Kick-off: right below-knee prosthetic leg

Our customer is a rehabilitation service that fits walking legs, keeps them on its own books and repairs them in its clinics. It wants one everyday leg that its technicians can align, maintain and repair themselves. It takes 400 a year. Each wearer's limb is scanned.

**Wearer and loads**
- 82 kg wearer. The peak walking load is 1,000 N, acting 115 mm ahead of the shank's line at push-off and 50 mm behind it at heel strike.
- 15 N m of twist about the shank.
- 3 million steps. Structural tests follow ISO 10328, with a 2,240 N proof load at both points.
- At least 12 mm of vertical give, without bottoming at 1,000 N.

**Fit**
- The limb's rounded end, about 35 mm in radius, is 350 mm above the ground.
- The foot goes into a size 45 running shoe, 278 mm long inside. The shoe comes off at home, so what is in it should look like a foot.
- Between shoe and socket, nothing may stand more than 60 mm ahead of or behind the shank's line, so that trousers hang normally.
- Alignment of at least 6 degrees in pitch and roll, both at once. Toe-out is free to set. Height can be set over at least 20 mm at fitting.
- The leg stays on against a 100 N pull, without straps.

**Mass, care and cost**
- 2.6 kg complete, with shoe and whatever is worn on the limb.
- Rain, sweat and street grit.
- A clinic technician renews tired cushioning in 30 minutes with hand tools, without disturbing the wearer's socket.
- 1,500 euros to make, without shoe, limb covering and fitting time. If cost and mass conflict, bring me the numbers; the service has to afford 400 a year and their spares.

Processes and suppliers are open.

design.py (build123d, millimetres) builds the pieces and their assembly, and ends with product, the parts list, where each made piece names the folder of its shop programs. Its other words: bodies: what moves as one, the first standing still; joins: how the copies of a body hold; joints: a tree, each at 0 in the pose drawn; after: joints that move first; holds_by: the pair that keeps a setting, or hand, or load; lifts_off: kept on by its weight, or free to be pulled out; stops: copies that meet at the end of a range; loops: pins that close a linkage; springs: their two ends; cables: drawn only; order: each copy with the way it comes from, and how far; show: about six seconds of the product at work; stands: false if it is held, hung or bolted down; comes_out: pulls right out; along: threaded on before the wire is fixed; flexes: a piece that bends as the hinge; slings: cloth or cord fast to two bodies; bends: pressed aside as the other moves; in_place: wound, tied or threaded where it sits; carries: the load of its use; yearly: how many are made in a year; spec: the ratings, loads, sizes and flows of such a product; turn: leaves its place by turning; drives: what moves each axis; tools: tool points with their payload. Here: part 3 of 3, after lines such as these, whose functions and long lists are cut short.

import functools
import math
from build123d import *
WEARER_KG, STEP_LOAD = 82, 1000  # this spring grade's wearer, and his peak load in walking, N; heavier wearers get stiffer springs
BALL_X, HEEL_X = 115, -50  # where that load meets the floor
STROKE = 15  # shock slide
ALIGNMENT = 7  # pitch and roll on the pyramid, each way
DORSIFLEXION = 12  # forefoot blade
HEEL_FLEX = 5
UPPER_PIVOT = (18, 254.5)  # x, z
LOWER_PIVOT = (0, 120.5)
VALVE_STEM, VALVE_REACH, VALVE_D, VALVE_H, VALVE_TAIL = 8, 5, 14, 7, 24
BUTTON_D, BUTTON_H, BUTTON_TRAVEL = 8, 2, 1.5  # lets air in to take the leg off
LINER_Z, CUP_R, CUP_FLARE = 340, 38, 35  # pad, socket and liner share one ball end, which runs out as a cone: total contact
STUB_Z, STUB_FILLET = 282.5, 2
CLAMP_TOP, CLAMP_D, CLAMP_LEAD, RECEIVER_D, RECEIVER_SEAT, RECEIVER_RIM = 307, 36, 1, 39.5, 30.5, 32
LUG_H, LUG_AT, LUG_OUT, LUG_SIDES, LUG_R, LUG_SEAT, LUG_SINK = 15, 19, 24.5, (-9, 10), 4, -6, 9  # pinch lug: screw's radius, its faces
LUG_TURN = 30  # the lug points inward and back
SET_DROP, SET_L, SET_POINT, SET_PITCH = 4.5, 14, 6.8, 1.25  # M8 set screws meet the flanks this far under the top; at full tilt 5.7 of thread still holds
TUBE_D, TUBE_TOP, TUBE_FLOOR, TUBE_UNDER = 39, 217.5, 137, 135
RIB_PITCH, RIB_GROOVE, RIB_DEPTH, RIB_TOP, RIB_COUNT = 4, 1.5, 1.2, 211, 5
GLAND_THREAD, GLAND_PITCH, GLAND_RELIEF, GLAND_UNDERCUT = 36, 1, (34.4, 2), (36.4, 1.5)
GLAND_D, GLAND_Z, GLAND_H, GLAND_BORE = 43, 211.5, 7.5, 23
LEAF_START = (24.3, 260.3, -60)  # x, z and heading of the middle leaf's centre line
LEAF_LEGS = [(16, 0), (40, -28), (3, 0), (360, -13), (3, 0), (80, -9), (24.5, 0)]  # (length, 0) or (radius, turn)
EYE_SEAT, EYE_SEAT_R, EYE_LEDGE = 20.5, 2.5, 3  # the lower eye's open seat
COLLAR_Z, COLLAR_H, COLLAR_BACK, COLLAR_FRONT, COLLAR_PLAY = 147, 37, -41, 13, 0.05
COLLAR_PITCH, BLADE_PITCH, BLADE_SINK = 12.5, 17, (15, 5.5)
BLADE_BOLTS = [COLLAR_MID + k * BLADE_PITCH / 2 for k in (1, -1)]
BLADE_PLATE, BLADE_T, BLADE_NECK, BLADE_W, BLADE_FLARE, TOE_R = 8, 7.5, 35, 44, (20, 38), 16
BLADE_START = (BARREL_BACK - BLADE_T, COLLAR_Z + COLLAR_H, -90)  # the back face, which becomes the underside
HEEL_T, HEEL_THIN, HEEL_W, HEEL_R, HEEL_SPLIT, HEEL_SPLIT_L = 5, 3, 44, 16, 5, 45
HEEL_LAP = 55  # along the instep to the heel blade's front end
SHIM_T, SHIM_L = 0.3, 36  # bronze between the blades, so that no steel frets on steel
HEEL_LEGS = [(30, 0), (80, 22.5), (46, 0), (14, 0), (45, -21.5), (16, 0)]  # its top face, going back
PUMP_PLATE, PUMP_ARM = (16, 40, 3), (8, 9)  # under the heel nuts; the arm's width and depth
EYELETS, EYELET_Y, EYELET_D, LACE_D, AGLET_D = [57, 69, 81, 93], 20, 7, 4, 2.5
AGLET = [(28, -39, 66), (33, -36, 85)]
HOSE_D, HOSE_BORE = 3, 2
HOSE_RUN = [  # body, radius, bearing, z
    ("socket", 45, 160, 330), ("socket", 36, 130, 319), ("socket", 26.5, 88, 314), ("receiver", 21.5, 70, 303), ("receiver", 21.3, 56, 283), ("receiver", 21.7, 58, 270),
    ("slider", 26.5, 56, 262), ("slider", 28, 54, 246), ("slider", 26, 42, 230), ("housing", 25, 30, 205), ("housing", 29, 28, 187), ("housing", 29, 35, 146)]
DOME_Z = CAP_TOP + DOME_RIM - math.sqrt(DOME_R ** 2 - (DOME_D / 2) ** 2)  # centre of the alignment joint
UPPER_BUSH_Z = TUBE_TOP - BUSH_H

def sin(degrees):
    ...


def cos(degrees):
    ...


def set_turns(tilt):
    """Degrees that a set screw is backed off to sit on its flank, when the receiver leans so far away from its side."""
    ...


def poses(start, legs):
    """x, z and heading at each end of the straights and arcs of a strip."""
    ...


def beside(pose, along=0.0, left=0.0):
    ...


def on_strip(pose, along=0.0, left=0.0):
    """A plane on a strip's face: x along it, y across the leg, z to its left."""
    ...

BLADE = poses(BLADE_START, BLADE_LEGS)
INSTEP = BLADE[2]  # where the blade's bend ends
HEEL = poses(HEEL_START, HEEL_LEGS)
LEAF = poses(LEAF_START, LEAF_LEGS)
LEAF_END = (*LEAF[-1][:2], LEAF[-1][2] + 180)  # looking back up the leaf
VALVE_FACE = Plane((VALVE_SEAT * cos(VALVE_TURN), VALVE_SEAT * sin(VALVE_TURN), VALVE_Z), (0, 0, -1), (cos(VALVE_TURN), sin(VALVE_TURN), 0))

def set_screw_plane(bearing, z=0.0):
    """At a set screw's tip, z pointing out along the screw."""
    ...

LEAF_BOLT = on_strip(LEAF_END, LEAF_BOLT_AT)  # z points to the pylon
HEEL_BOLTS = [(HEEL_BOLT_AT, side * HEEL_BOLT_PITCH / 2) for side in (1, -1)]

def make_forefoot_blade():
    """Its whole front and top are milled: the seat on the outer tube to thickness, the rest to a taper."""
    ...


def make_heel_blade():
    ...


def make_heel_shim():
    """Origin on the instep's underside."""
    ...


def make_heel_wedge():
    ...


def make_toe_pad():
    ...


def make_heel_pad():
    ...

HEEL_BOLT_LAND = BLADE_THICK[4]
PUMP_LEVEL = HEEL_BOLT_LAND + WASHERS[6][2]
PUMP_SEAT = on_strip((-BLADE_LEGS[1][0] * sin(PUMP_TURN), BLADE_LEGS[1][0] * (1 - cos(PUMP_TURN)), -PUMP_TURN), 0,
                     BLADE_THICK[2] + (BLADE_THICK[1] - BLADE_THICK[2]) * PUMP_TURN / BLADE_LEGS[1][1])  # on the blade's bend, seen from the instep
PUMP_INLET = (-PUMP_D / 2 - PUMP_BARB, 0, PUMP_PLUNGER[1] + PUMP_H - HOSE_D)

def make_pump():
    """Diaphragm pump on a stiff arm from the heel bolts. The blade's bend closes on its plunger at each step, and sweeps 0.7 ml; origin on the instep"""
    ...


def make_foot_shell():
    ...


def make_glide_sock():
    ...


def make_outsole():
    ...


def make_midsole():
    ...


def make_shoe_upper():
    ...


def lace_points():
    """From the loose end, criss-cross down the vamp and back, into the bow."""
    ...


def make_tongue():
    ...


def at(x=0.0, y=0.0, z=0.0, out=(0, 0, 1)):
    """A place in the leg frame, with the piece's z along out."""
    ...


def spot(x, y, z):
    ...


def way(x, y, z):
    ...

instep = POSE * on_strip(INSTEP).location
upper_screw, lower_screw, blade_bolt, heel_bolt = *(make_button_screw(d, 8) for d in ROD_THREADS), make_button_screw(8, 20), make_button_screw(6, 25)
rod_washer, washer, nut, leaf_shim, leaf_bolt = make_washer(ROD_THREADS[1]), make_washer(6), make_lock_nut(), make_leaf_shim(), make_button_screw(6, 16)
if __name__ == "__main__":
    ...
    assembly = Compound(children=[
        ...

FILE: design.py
        *[at(COLLAR_BACK + BLADE_SINK[1], 0, z, (-1, 0, 0)) * blade_bolt for z in BLADE_BOLTS],  # Blade bolt
        at() * make_forefoot_blade(),  # Forefoot blade-1
        at() * make_heel_blade(),  # Heel blade-1
        instep * make_heel_shim(),  # Heel shim-1
        at() * make_heel_wedge(),  # Heel wedge-1
        at() * make_toe_pad(),  # Toe pad-1
        at() * make_heel_pad(),  # Heel pad-1
        *[instep * Pos(x, y, -SHIM_T - HEEL_T) * Rot(180, 0, 0) * heel_bolt for x, y in HEEL_BOLTS],  # Heel bolt
        *[instep * Pos(x, y, HEEL_BOLT_LAND) * washer for x, y in HEEL_BOLTS],  # Heel washer
        instep * make_pump(),  # Vacuum pump-1
        *[instep * Pos(x, y, PUMP_LEVEL + PUMP_PLATE[2]) * nut for x, y in HEEL_BOLTS],  # Heel nut
        at() * make_glide_sock(),  # Glide sock-1
        at() * make_foot_shell(),  # Foot shell-1
        at() * make_outsole(),  # Trainer outsole-1
        at() * make_midsole(),  # Trainer midsole-1
        at() * make_shoe_upper(),  # Trainer upper-1
        at() * make_tongue(),  # Trainer tongue-1
    ])


def made(name, material, finish, **more):
    return {name: {"folder": name.lower().replace(" ", "_"), "material": material, "finish": finish, **more}}


def bought(name, sold_as, **more):
    return {name: {"bought": sold_as, **more}}


def thread(male, d, pitch, start, end):
    return [{"male": male, "d": d, "pitch": pitch, "from": [0, 0, start], "to": [0, 0, end]}]


def copies(name, count):
    return [f"{name}-{k + 1}" for k in range(count)]


def put(what, comes_from=None, travel=0):
    return {"put": what if isinstance(what, list) else [what], **({"from": comes_from, "travel": travel} if comes_from else {})}


def cord(d, finish, points):
    """A hose or lace through (body, point), heading from each point's neighbour to the next."""
    near = [Vector(p) for _, p in [points[0], *points, points[-1]]]
    return {"d": d, "finish": finish, "through": [[body, spot(*p), way(*(near[k + 2] - near[k]))] for k, (body, p) in enumerate(points)]}


HOSE = [("socket", tuple(VALVE_FACE.from_local_coords((VALVE_TAIL, 0, VALVE_H / 2)))), *[(body, (r * cos(a), r * sin(a), z)) for body, r, a, z in HOSE_RUN],
        ("housing", (8, 24, 133)), ("housing", (-14, 17, 130)), ("forefoot", (-20, 9, 120)),
        *[("forefoot", tuple(on_strip(INSTEP).from_local_coords(PUMP_SEAT.from_local_coords(Vector(PUMP_INLET) - Vector(back, 0, 0))))) for back in (5, 0)]]
UP, DOWN, FRONT, BACK, OUTER, INNER = way(0, 0, 1), way(0, 0, -1), way(1, 0, 0), way(-1, 0, 0), way(0, -1, 0), way(0, 1, 0)
OVER_INSTEP, UNDER_INSTEP = way(*on_strip(INSTEP).z_dir), way(*-on_strip(INSTEP).z_dir)
ANKLE = beside(INSTEP, HEEL_LAP - HEEL_LEGS[0][0], BLADE_T / 2)  # where the forefoot blade leaves the heel blade
BOW = poses(LEAF[3], [(LEAF_LEGS[3][0], LEAF_LEGS[3][1] / 2)])[-1]  # middle of the leaf
LEAF_ROOT = beside(LEAF_END, EYE_SEAT - EYE_SEAT_R)  # where the leaves leave their seat
SET_SCREWS = ["front set screw", "inner set screw", "rear set screw", "outer set screw"]
BACK_OFF, DRIVE_IN, SIDE_SET = set_turns(ALIGNMENT), set_turns(-ALIGNMENT), 20  # at full tilt: about three turns out, two and a half in, and the other pair
LEANS = [("lean", -1), ("tilt", 1), ("lean", 1), ("tilt", -1)]  # the tilt at which each screw goes furthest in
ALLOY, ANODISED, GREY, BLACK, FLAKE, BRIGHT = "aluminium 7075-T6", "#1c1e22 anodised", "#74777c anodised", "#1c1e22 paint", "blackened steel", "stainless steel"
LINER = "seal-in liner, silicone in a knitted cover, size 22"
VALVE = "one-way socket valve with push-button release, 8 stem, push-in tail for 3 mm hose"
FOIL = "PTFE-coated glass bearing tape, self-adhesive, 0.25 x 20"
BUSH_STRIP = "mild steel strip with sintered bronze and PTFE lining"
TRAINER = "running shoe, right, size 45"  # one shoe, drawn in four parts
GUIDE_BUSHES, LEAVES = ["Lower guide bush-1", "Guide bush-1"], ["Main leaf-1", "Middle leaf-1", "Helper leaf-1"]
TRAINER_PARTS = [f"Trainer {part}-1" for part in ("outsole", "midsole", "upper", "tongue")]
product = {
    "name": "Below-knee prosthesis with leaf-spring shock pylon",
    "yearly": 400,
    "pieces": {
        **bought("Liner", LINER, material="silicone", finish="#b3afa6 plastic", grams=350),
        **bought("Liner seal", LINER, material="silicone", finish="#6f747a plastic", grams=7),
        **made("Socket", "PA12", "#38393b paint"),
        **bought("Valve", VALVE, material="ABS", finish="white plastic", grams=4),
        **bought("Valve button", VALVE, material="ABS", finish="white plastic", grams=0.5),
        **made("Socket block", "aluminium 6061-T6", "aluminium"),
        **made("End pad", "foam", "#d8cbb4 plastic"),
        **made("Tube adapter", ALLOY, "aluminium"),
        **bought("Adapter seal", "ORING 37x2"),
        **bought("Adapter screw", "ISO10642 M6x16"),
        **made("Tube clamp", ALLOY, GREY),
        **bought("Clamp screw", "ISO4762 M5x16"),
        **bought("Set screw", "ISO4026 M8x14"),
        **made("Neck sleeve", "rubber CR", "#2a292c plastic"),
        **made("Inner tube", "stainless steel 420", BRIGHT),
        **made("Top cap", ALLOY, GREY),
        **bought("Cap pin", "ISO2338 5x12"),
        **made("Spline nut", "phosphor bronze", "bronze"),
        **made("Outer tube", ALLOY, ANODISED, threads=thread(True, GLAND_THREAD, GLAND_PITCH, TUBE_TOP, RIB_TOP + GLAND_RELIEF[1])),
        **bought("Lower guide bush", "wrapped composite bush 18 x 20 x 15", material=BUSH_STRIP, finish="tin-plated steel", grams=6.7),
        **bought("Guide bush", "wrapped composite bush 20 x 23 x 15", material=BUSH_STRIP, finish="tin-plated steel", grams=11.4),
        **made("Spline post", "alloy steel 42CrMo4", "nickel"),
        **bought("Post screw", "ISO4026 M4x12"),
        **bought("Stop washer", "large or penny washer ISO7093 M5, 15 x 1, zinc steel", material="mild steel", finish="zinc steel", grams=1.21),
        **bought("Stop screw", "ISO7380 M5x8"),
        **bought("Scraper", "rod wiper 20 x 26 x 4, NBR", material="rubber NBR", finish="black rubber", grams=1.2),
        **made("Gland ring", ALLOY, ANODISED, threads=thread(False, GLAND_THREAD, GLAND_PITCH, 0, TUBE_TOP - GLAND_Z)),
        **made("Bellows", "rubber CR", "black rubber"),
        **bought("Cable tie", "cable tie 2.5 x 160, nylon, 80 N", material="pa66", finish="black plastic", grams=0.45, flexible=True),
        **made("Bumper", "rubber NBR", "#c0281e plastic"),
        **made("Rebound washer", "rubber NBR", "black rubber"),
        **made("Main leaf", "spring steel", FLAKE),
        **made("Middle leaf", "spring steel", FLAKE),
        **made("Helper leaf", "spring steel", FLAKE),
        **bought("Leaf foil", f"{FOIL}, cut 295 long", material="PTFE on glass cloth", finish="dark grey plastic", grams=3, flexible=True),
        **bought("Tongue foil", f"{FOIL}, cut 12 long", material="PTFE on glass cloth", finish="dark grey plastic", grams=0.12, flexible=True),
        **bought("Leaf shim", "shim ring 6 x 12 x 0.25, steel, DIN 988", material="mild steel", finish="steel", grams=0.17),
        **bought("Leaf bolt", "ISO7380 M6x16"),
        **bought("Leaf sleeve", "woven polyester sleeving, 38 flat, black, cut to length", material="fabric", finish="#232327 plastic", grams=7),
        **made("Upper eye", ALLOY, "#3c3e42 anodised"),
        **made("Lower eye", ALLOY, "#3c3e42 anodised"),
        **bought("Pivot bush", "flanged plain bush 6 x 8 x 8, flange 12, plastic", material="filled pa6 with solid lubricant", finish="dark grey plastic", grams=0.35),
        **made("Upper rod", "stainless steel 420", BRIGHT),
        **made("Lower rod", "stainless steel 420", BRIGHT),
        **bought("Upper rod screw", "ISO7380 M4x8", finish=BRIGHT),
        **bought("Lower rod screw", "ISO7380 M3x8", finish=BRIGHT),
        **bought("Lower rod washer", "ISO7089 M3", finish="blackened steel"),  # the head alone would pass through the rod's hole
        **made("Collar", ALLOY, ANODISED),
        **bought("Collar screw", "ISO4762 M5x10", finish=BRIGHT),
        **bought("Blade bolt", "ISO7380 M8x20"),
        **made("Forefoot blade", "spring steel", BLACK),
        **made("Heel blade", "spring steel", BLACK),
        **made("Heel shim", "phosphor bronze", "bronze"),
        **made("Heel wedge", "rubber NR", "#55585c plastic"),
        **made("Toe pad", "rubber NR", "black rubber"),
        **made("Heel pad", "rubber NR", "black rubber"),
        **bought("Heel bolt", "ISO7380 M6x25"),
        **bought("Heel washer", "ISO7089 M6"),
        **bought("Vacuum pump", "diaphragm vacuum pump for a prosthetic foot, on its arm", material="aluminium", finish="dark grey anodised", grams=35),
        **bought("Heel nut", "ISO7040 M6"),
        **bought("Glide sock", "glide sock, knitted UHMWPE, size 28", material="fabric", finish="#f2f0ea plastic", grams=18),
        **made("Foot shell", "TPU", "#e2b48c plastic"),
        **bought("Trainer outsole", TRAINER, material="foam", finish="#eeeae2 plastic", grams=110, prop=True),
        **bought("Trainer midsole", TRAINER, material="foam", finish="#3d3e40 plastic", grams=70, prop=True),
        **bought("Trainer upper", TRAINER, material="leather", finish="#222326 plastic", grams=110, prop=True),
        **bought("Trainer tongue", TRAINER, material="fabric", finish="#28292b plastic", grams=12, prop=True),
    },
    "bodies": {
        "heel": ["Heel blade-1", "Heel wedge-1", "Heel pad-1", "Foot shell-1", *TRAINER_PARTS],
        "forefoot": ["Forefoot blade-1", "Heel shim-1", "Toe pad-1", "Glide sock-1", "Vacuum pump-1", *copies("Heel bolt", 2), *copies("Heel washer", 2), *copies("Heel nut", 2)],
        "housing": ["Outer tube-1", *GUIDE_BUSHES, "Spline post-1", "Post screw-1", "Rebound washer-1", "Stop washer-1", "Stop screw-1", "Scraper-1", "Gland ring-1",
                    "Collar-1", "Main leaf-1", "Leaf sleeve-1", "Lower rod-1", *copies("Collar screw", 6), *copies("Blade bolt", 2), *copies("Lower rod screw", 2),
                    *copies("Lower rod washer", 2)],
        "slider": ["Inner tube-1", "Spline nut-1", "Bumper-1", "Top cap-1", "Cap pin-1", "Bellows-1", "Cable tie-1", "Upper rod-1", *copies("Upper rod screw", 2)],
        "lower leaf end": ["Lower eye-1", *LEAVES[1:], "Leaf foil-1", *copies("Leaf shim", 4), *copies("Leaf bolt", 2), "Pivot bush-3", "Pivot bush-4"],
        "upper leaf end": ["Upper eye-1", "Tongue foil-1", "Pivot bush-1", "Pivot bush-2"],
        "receiver": ["Tube clamp-1", "Clamp screw-1", "Neck sleeve-1"],
        **{name: [f"Set screw-{k + 1}"] for k, name in enumerate(SET_SCREWS)},
        "socket": ["Socket-1", "Socket block-1", "End pad-1", "Tube adapter-1", "Adapter seal-1", "Valve-1", "Liner-1", "Liner seal-1", *copies("Adapter screw", 4)],
        "release button": ["Valve button-1"],
    },
    # Every screw and the gland ring go in with locking compound: set screws at 15 N m, clamp screw at 9, adapter screws at 12, leaf bolts at 9,
    # post and stop screws at 4, collar screws at 6, blade bolts at 24, heel bolts at 10. Slide and spline are greased with PTFE grease; the leaves run dry.
    # Suction holds the liner in the socket
    "joins": [
        ["Socket block-1", "Socket-1", "glue"], ["Valve-1", "Socket-1", "glue"], ["Liner seal-1", "Socket-1", "press"], ["Neck sleeve-1", "Tube clamp-1", "press"],
        ["Top cap-1", "Inner tube-1", "press"], ["Cap pin-1", "Top cap-1", "press"], ["Spline nut-1", "Inner tube-1", "glue"], ["Rebound washer-1", "Stop washer-1", "glue"],
        *[[bush, "Outer tube-1", "press"] for bush in GUIDE_BUSHES], ["Bumper-1", "Top cap-1", "glue"],
        ["Cable tie-1", "Bellows-1", "tie"], ["Bellows-1", "Top cap-1", "press"],
        ["Main leaf-1", "Upper eye-1", "glue"], ["Leaf foil-1", "Middle leaf-1", "glue"], ["Tongue foil-1", "Upper eye-1", "glue"],
        ["Leaf sleeve-1", "Helper leaf-1", "glue"], ["Leaf sleeve-1", "Upper eye-1", "glue"],
        *[[f"Pivot bush-{k + 1}", eye_name, "press"] for k, eye_name in enumerate(["Upper eye-1"] * 2 + ["Lower eye-1"] * 2)],
        ["Heel wedge-1", "Heel blade-1", "glue"], ["Toe pad-1", "Forefoot blade-1", "glue"], ["Heel pad-1", "Heel blade-1", "glue"],
    ],
    "joints": [
        # Blades and leaves bend along their whole length, not at a hinge, and sock, shell and trainer bend with them
        {"name": "heel flex", "type": "hinge", "on": "heel", "moves": "forefoot", "at": spot(HEEL[2][0], 0, HEEL[2][1] - HEEL_T / 2), "axis": way(0, -1, 0),
         "range": [0, HEEL_FLEX], "flexes": "Heel blade-1"},
        {"name": "forefoot flex", "type": "hinge", "on": "forefoot", "moves": "housing", "at": spot(ANKLE[0], 0, ANKLE[1]), "axis": way(0, 1, 0),
         "range": [0, DORSIFLEXION], "flexes": "Forefoot blade-1"},
        {"name": "shock", "type": "slide", "on": "housing", "moves": "slider", "at": spot(0, 0, UPPER_BUSH_Z), "axis": way(0, 0, -1), "range": [0, STROKE]},
        {"name": "lower pivot", "type": "hinge", "on": "housing", "moves": "lower leaf end", "at": spot(LOWER_PIVOT[0], 0, LOWER_PIVOT[1]), "axis": way(0, 1, 0), "range": [0, 17]},
        {"name": "leaf bow", "type": "hinge", "on": "lower leaf end", "moves": "upper leaf end", "at": spot(BOW[0], 0, BOW[1]), "axis": way(0, -1, 0),
         "range": [0, 31], "flexes": "Main leaf-1"},
        {"name": "alignment", "type": "ball", "on": "slider", "moves": "receiver", "at": spot(0, 0, DOME_Z), "axis": way(0, 0, 1),
         "range": {"tilt": [-ALIGNMENT, ALIGNMENT], "lean": [-ALIGNMENT, ALIGNMENT], "turn": [-ALIGNMENT, ALIGNMENT]},
         "after": {name: BACK_OFF for name in SET_SCREWS}, "lifts_off": True, "holds_by": ["Set screw-1", "Inner tube-1"]},
        *[{"name": name, "type": "screw", "on": "receiver", "moves": name, "at": spot(*set_screw_plane(90 * k).origin), "axis": way(*set_screw_plane(90 * k).z_dir),
           "pitch": SET_PITCH, "range": [DRIVE_IN, BACK_OFF],
           "after": {**{other: BACK_OFF for other in SET_SCREWS if other != name}, f"alignment.{LEANS[k][0]}": LEANS[k][1] * ALIGNMENT}} for k, name in enumerate(SET_SCREWS)],
        # Toe-out, with the clamp screw slack. The hose is laid after it is set
        {"name": "pylon", "type": "turn-slide", "on": "receiver", "moves": "socket", "at": spot(0, 0, CLAMP_TOP - LUG_H), "axis": way(0, 0, 1),
         "range": {"turn": [-180, 180], "slide": [0, CLAMP_TOP - STUB_Z]}, "comes_out": True, "holds_by": ["Tube clamp-1", "Tube adapter-1"]},
        {"name": "release", "type": "slide", "on": "socket", "moves": "release button", "at": spot(*VALVE_FACE.offset(VALVE_H).origin), "axis": way(*-VALVE_FACE.z_dir),
         "range": [0, BUTTON_TRAVEL]},
    ],
    "loops": [{"between": ["upper leaf end", "slider"], "at": spot(UPPER_PIVOT[0], 0, UPPER_PIVOT[1]), "axis": way(0, 1, 0)}],
    "stops": [{"joint": "shock", "at": 0, "between": ["Spline nut-1", "Rebound washer-1"]}, {"joint": "shock", "at": STROKE, "between": ["Bumper-1", "Gland ring-1"]}],
    "springs": [*[{"copy": name, "from": ["lower leaf end", spot(LEAF_ROOT[0], 0, LEAF_ROOT[1])], "to": ["upper leaf end", spot(LEAF_START[0], 0, LEAF_START[1])]}
                  for name in LEAVES],
                {"copy": "Forefoot blade-1", "from": ["forefoot", spot(BLADE[-1][0], 0, BLADE[-1][1])], "to": ["housing", spot(BLADE_START[0], 0, BLADE_START[1])]}],
    "slings": [["Bellows-1", "housing", "slider"], ["Leaf sleeve-1", "lower leaf end", "upper leaf end"], ["Glide sock-1", "heel", "forefoot"]],
    "bends": [["Heel wedge-1", "Forefoot blade-1"], *[["Neck sleeve-1", screw] for screw in copies("Set screw", 4)]],
    # No rail, motor or sensor: the leg is passive. The hose leads from the socket's valve to the pump; the cords are the shoe's lace and its tip.
    "cables": [cord(HOSE_D, "black rubber", HOSE), cord(LACE_D, "#18181a plastic", [("heel", p) for p in lace_points()]),
               cord(AGLET_D, "#b4b4b0 plastic", [("heel", p) for p in AGLET])],
    "drives": [],
    "order": [
        {"group": "head", "steps": [
            put("Inner tube-1"), put("Top cap-1", DOWN, 115), put("Cap pin-1", INNER, 15), put("Bumper-1", DOWN, 95),
            {"group": "spline", "steps": [
                put("Spline post-1"), put("Spline nut-1", UP, 50), put("Rebound washer-1", UP, 10), put("Stop washer-1", UP, 10), put("Stop screw-1", UP, 15)]},
            put("@spline", DOWN, 55)]},
        {"group": "leaf", "steps": [
            put("Middle leaf-1"), {"put": ["Leaf foil-1"], "in_place": "wound"}, put(copies("Leaf shim", 4)[:2], FRONT, 10), put("Helper leaf-1", FRONT, 15),
            put(copies("Leaf shim", 4)[2:], BACK, 10), put("Main leaf-1", BACK, 15), {"put": ["Leaf sleeve-1"], "along": "Main leaf-1"},
            {"group": "upper eye", "steps": [put("Upper eye-1"), put("Tongue foil-1", way(*on_strip(LEAF_START).x_dir), 15)]},
            put("@upper eye", way(*-on_strip(LEAF_START).x_dir), 20), put("Lower eye-1", way(*LEAF_BOLT.z_dir), 15),
            put(copies("Leaf bolt", 2), way(*-LEAF_BOLT.z_dir), 20), put(["Pivot bush-1", "Pivot bush-3"], OUTER, 15), put(["Pivot bush-2", "Pivot bush-4"], INNER, 15)]},
        {"group": "gland", "steps": [put("Gland ring-1"), put("Scraper-1", DOWN, 15)]},
        {"group": "shock unit", "steps": [
            put("Outer tube-1"), put("Lower guide bush-1", UP, 70), put("Guide bush-1", UP, 25), put("@gland", UP, 15),
            put("Bellows-1", UP, 15), put("@head", UP, 125), put("Post screw-1", INNER, 20), {"put": ["Cable tie-1"], "in_place": "tied"},
            put("@leaf", FRONT, 45), put(["Upper rod-1", "Lower rod-1"], OUTER, 50), put("Lower rod washer-1", OUTER, 10), put("Lower rod washer-2", INNER, 10),
            put(["Upper rod screw-1", "Lower rod screw-1"], OUTER, 15), put(["Upper rod screw-2", "Lower rod screw-2"], INNER, 15)]},
        {"group": "adapter", "steps": [put("Tube adapter-1"), {"put": ["Adapter seal-1"], "in_place": "opened"}]},
        {"group": "socket", "steps": [
            put("Socket-1"), put("Socket block-1", UP, 240), put("@adapter", DOWN, 25), put(copies("Adapter screw", 4), UP, 250), put("End pad-1", UP, 230),
            put(["Valve-1", "Valve button-1"], way(*VALVE_FACE.z_dir), 15)]},
        put("Forefoot blade-1"), put("Toe pad-1", DOWN, 15),
        {"group": "heel", "steps": [put("Heel blade-1"), put("Heel pad-1", DOWN, 15), put("Heel wedge-1", UP, 15)]},
        put("Heel shim-1", UNDER_INSTEP, 10), put("@heel", UNDER_INSTEP, 20), put(copies("Heel bolt", 2), UNDER_INSTEP, 35), put(copies("Heel washer", 2), OVER_INSTEP, 20),
        put("Vacuum pump-1", OVER_INSTEP, 20), put(copies("Heel nut", 2), OVER_INSTEP, 20),
        put("@shock unit", FRONT, 60), put("Collar-1", BACK, 50), put(copies("Blade bolt", 2), BACK, 30),
        put(copies("Collar screw", 6)[:3], OUTER, 20), put(copies("Collar screw", 6)[3:], INNER, 20),
        {"put": ["Glide sock-1"], "in_place": "opened"}, {"put": ["Foot shell-1"], "in_place": "opened"},
        {"put": TRAINER_PARTS, "in_place": "opened"},
        put("Tube clamp-1", UP, 30), *[put(f"Set screw-{k + 1}", way(*set_screw_plane(90 * k).z_dir), 15) for k in range(4)],
        put("Clamp screw-1", way(-cos(LUG_TURN), -sin(LUG_TURN), 0), 25), put("Neck sleeve-1", UP, 55), put("@socket", UP, 35), put(["Liner-1", "Liner seal-1"], UP, 230),
    ],
    "show": [
        {"move": {"heel flex": HEEL_FLEX, "shock": 9, "forefoot flex": 1}, "seconds": 0.7},
        {"move": {"heel flex": 0, "shock": STROKE, "forefoot flex": 5}, "seconds": 0.7},
        {"move": {"shock": 10, "forefoot flex": DORSIFLEXION}, "seconds": 0.7},
        {"move": {"shock": 0, "forefoot flex": 0}, "seconds": 0.7},
        {"move": {"pylon.turn": 25, **{name: BACK_OFF for name in SET_SCREWS}}, "seconds": 0.6},
        {"move": {"pylon.turn": 0, "alignment.tilt": ALIGNMENT}, "seconds": 0.6},
        {"move": {"alignment.tilt": 0, "alignment.lean": ALIGNMENT}, "seconds": 0.6},
        {"move": dict(zip(SET_SCREWS, (BACK_OFF, SIDE_SET, DRIVE_IN, SIDE_SET))), "seconds": 0.6},
        {"move": {name: BACK_OFF for name in SET_SCREWS}, "seconds": 0.4},
        {"move": {"alignment.lean": 0, "release": BUTTON_TRAVEL}, "seconds": 0.4},
        {"move": {"release": 0, **{name: 0 for name in SET_SCREWS}}, "seconds": 0.4},
    ],
    "tools": [{"on": "Socket-1", "at": spot(0, 0, LINER_Z), "payload_kg": WEARER_KG}],
    "carries": [{"on": ["Socket-1"], "newtons": STEP_LOAD, "way": DOWN}],
    "spec": {
        "grams": 2600,
        "loads": [{"on": "Socket-1", "newtons": STEP_LOAD, "way": DOWN, "at": spot(x, 0, LINER_Z)} for x in (BALL_X, HEEL_X)],  # push-off and heel strike
    },
    "stands": False,
}
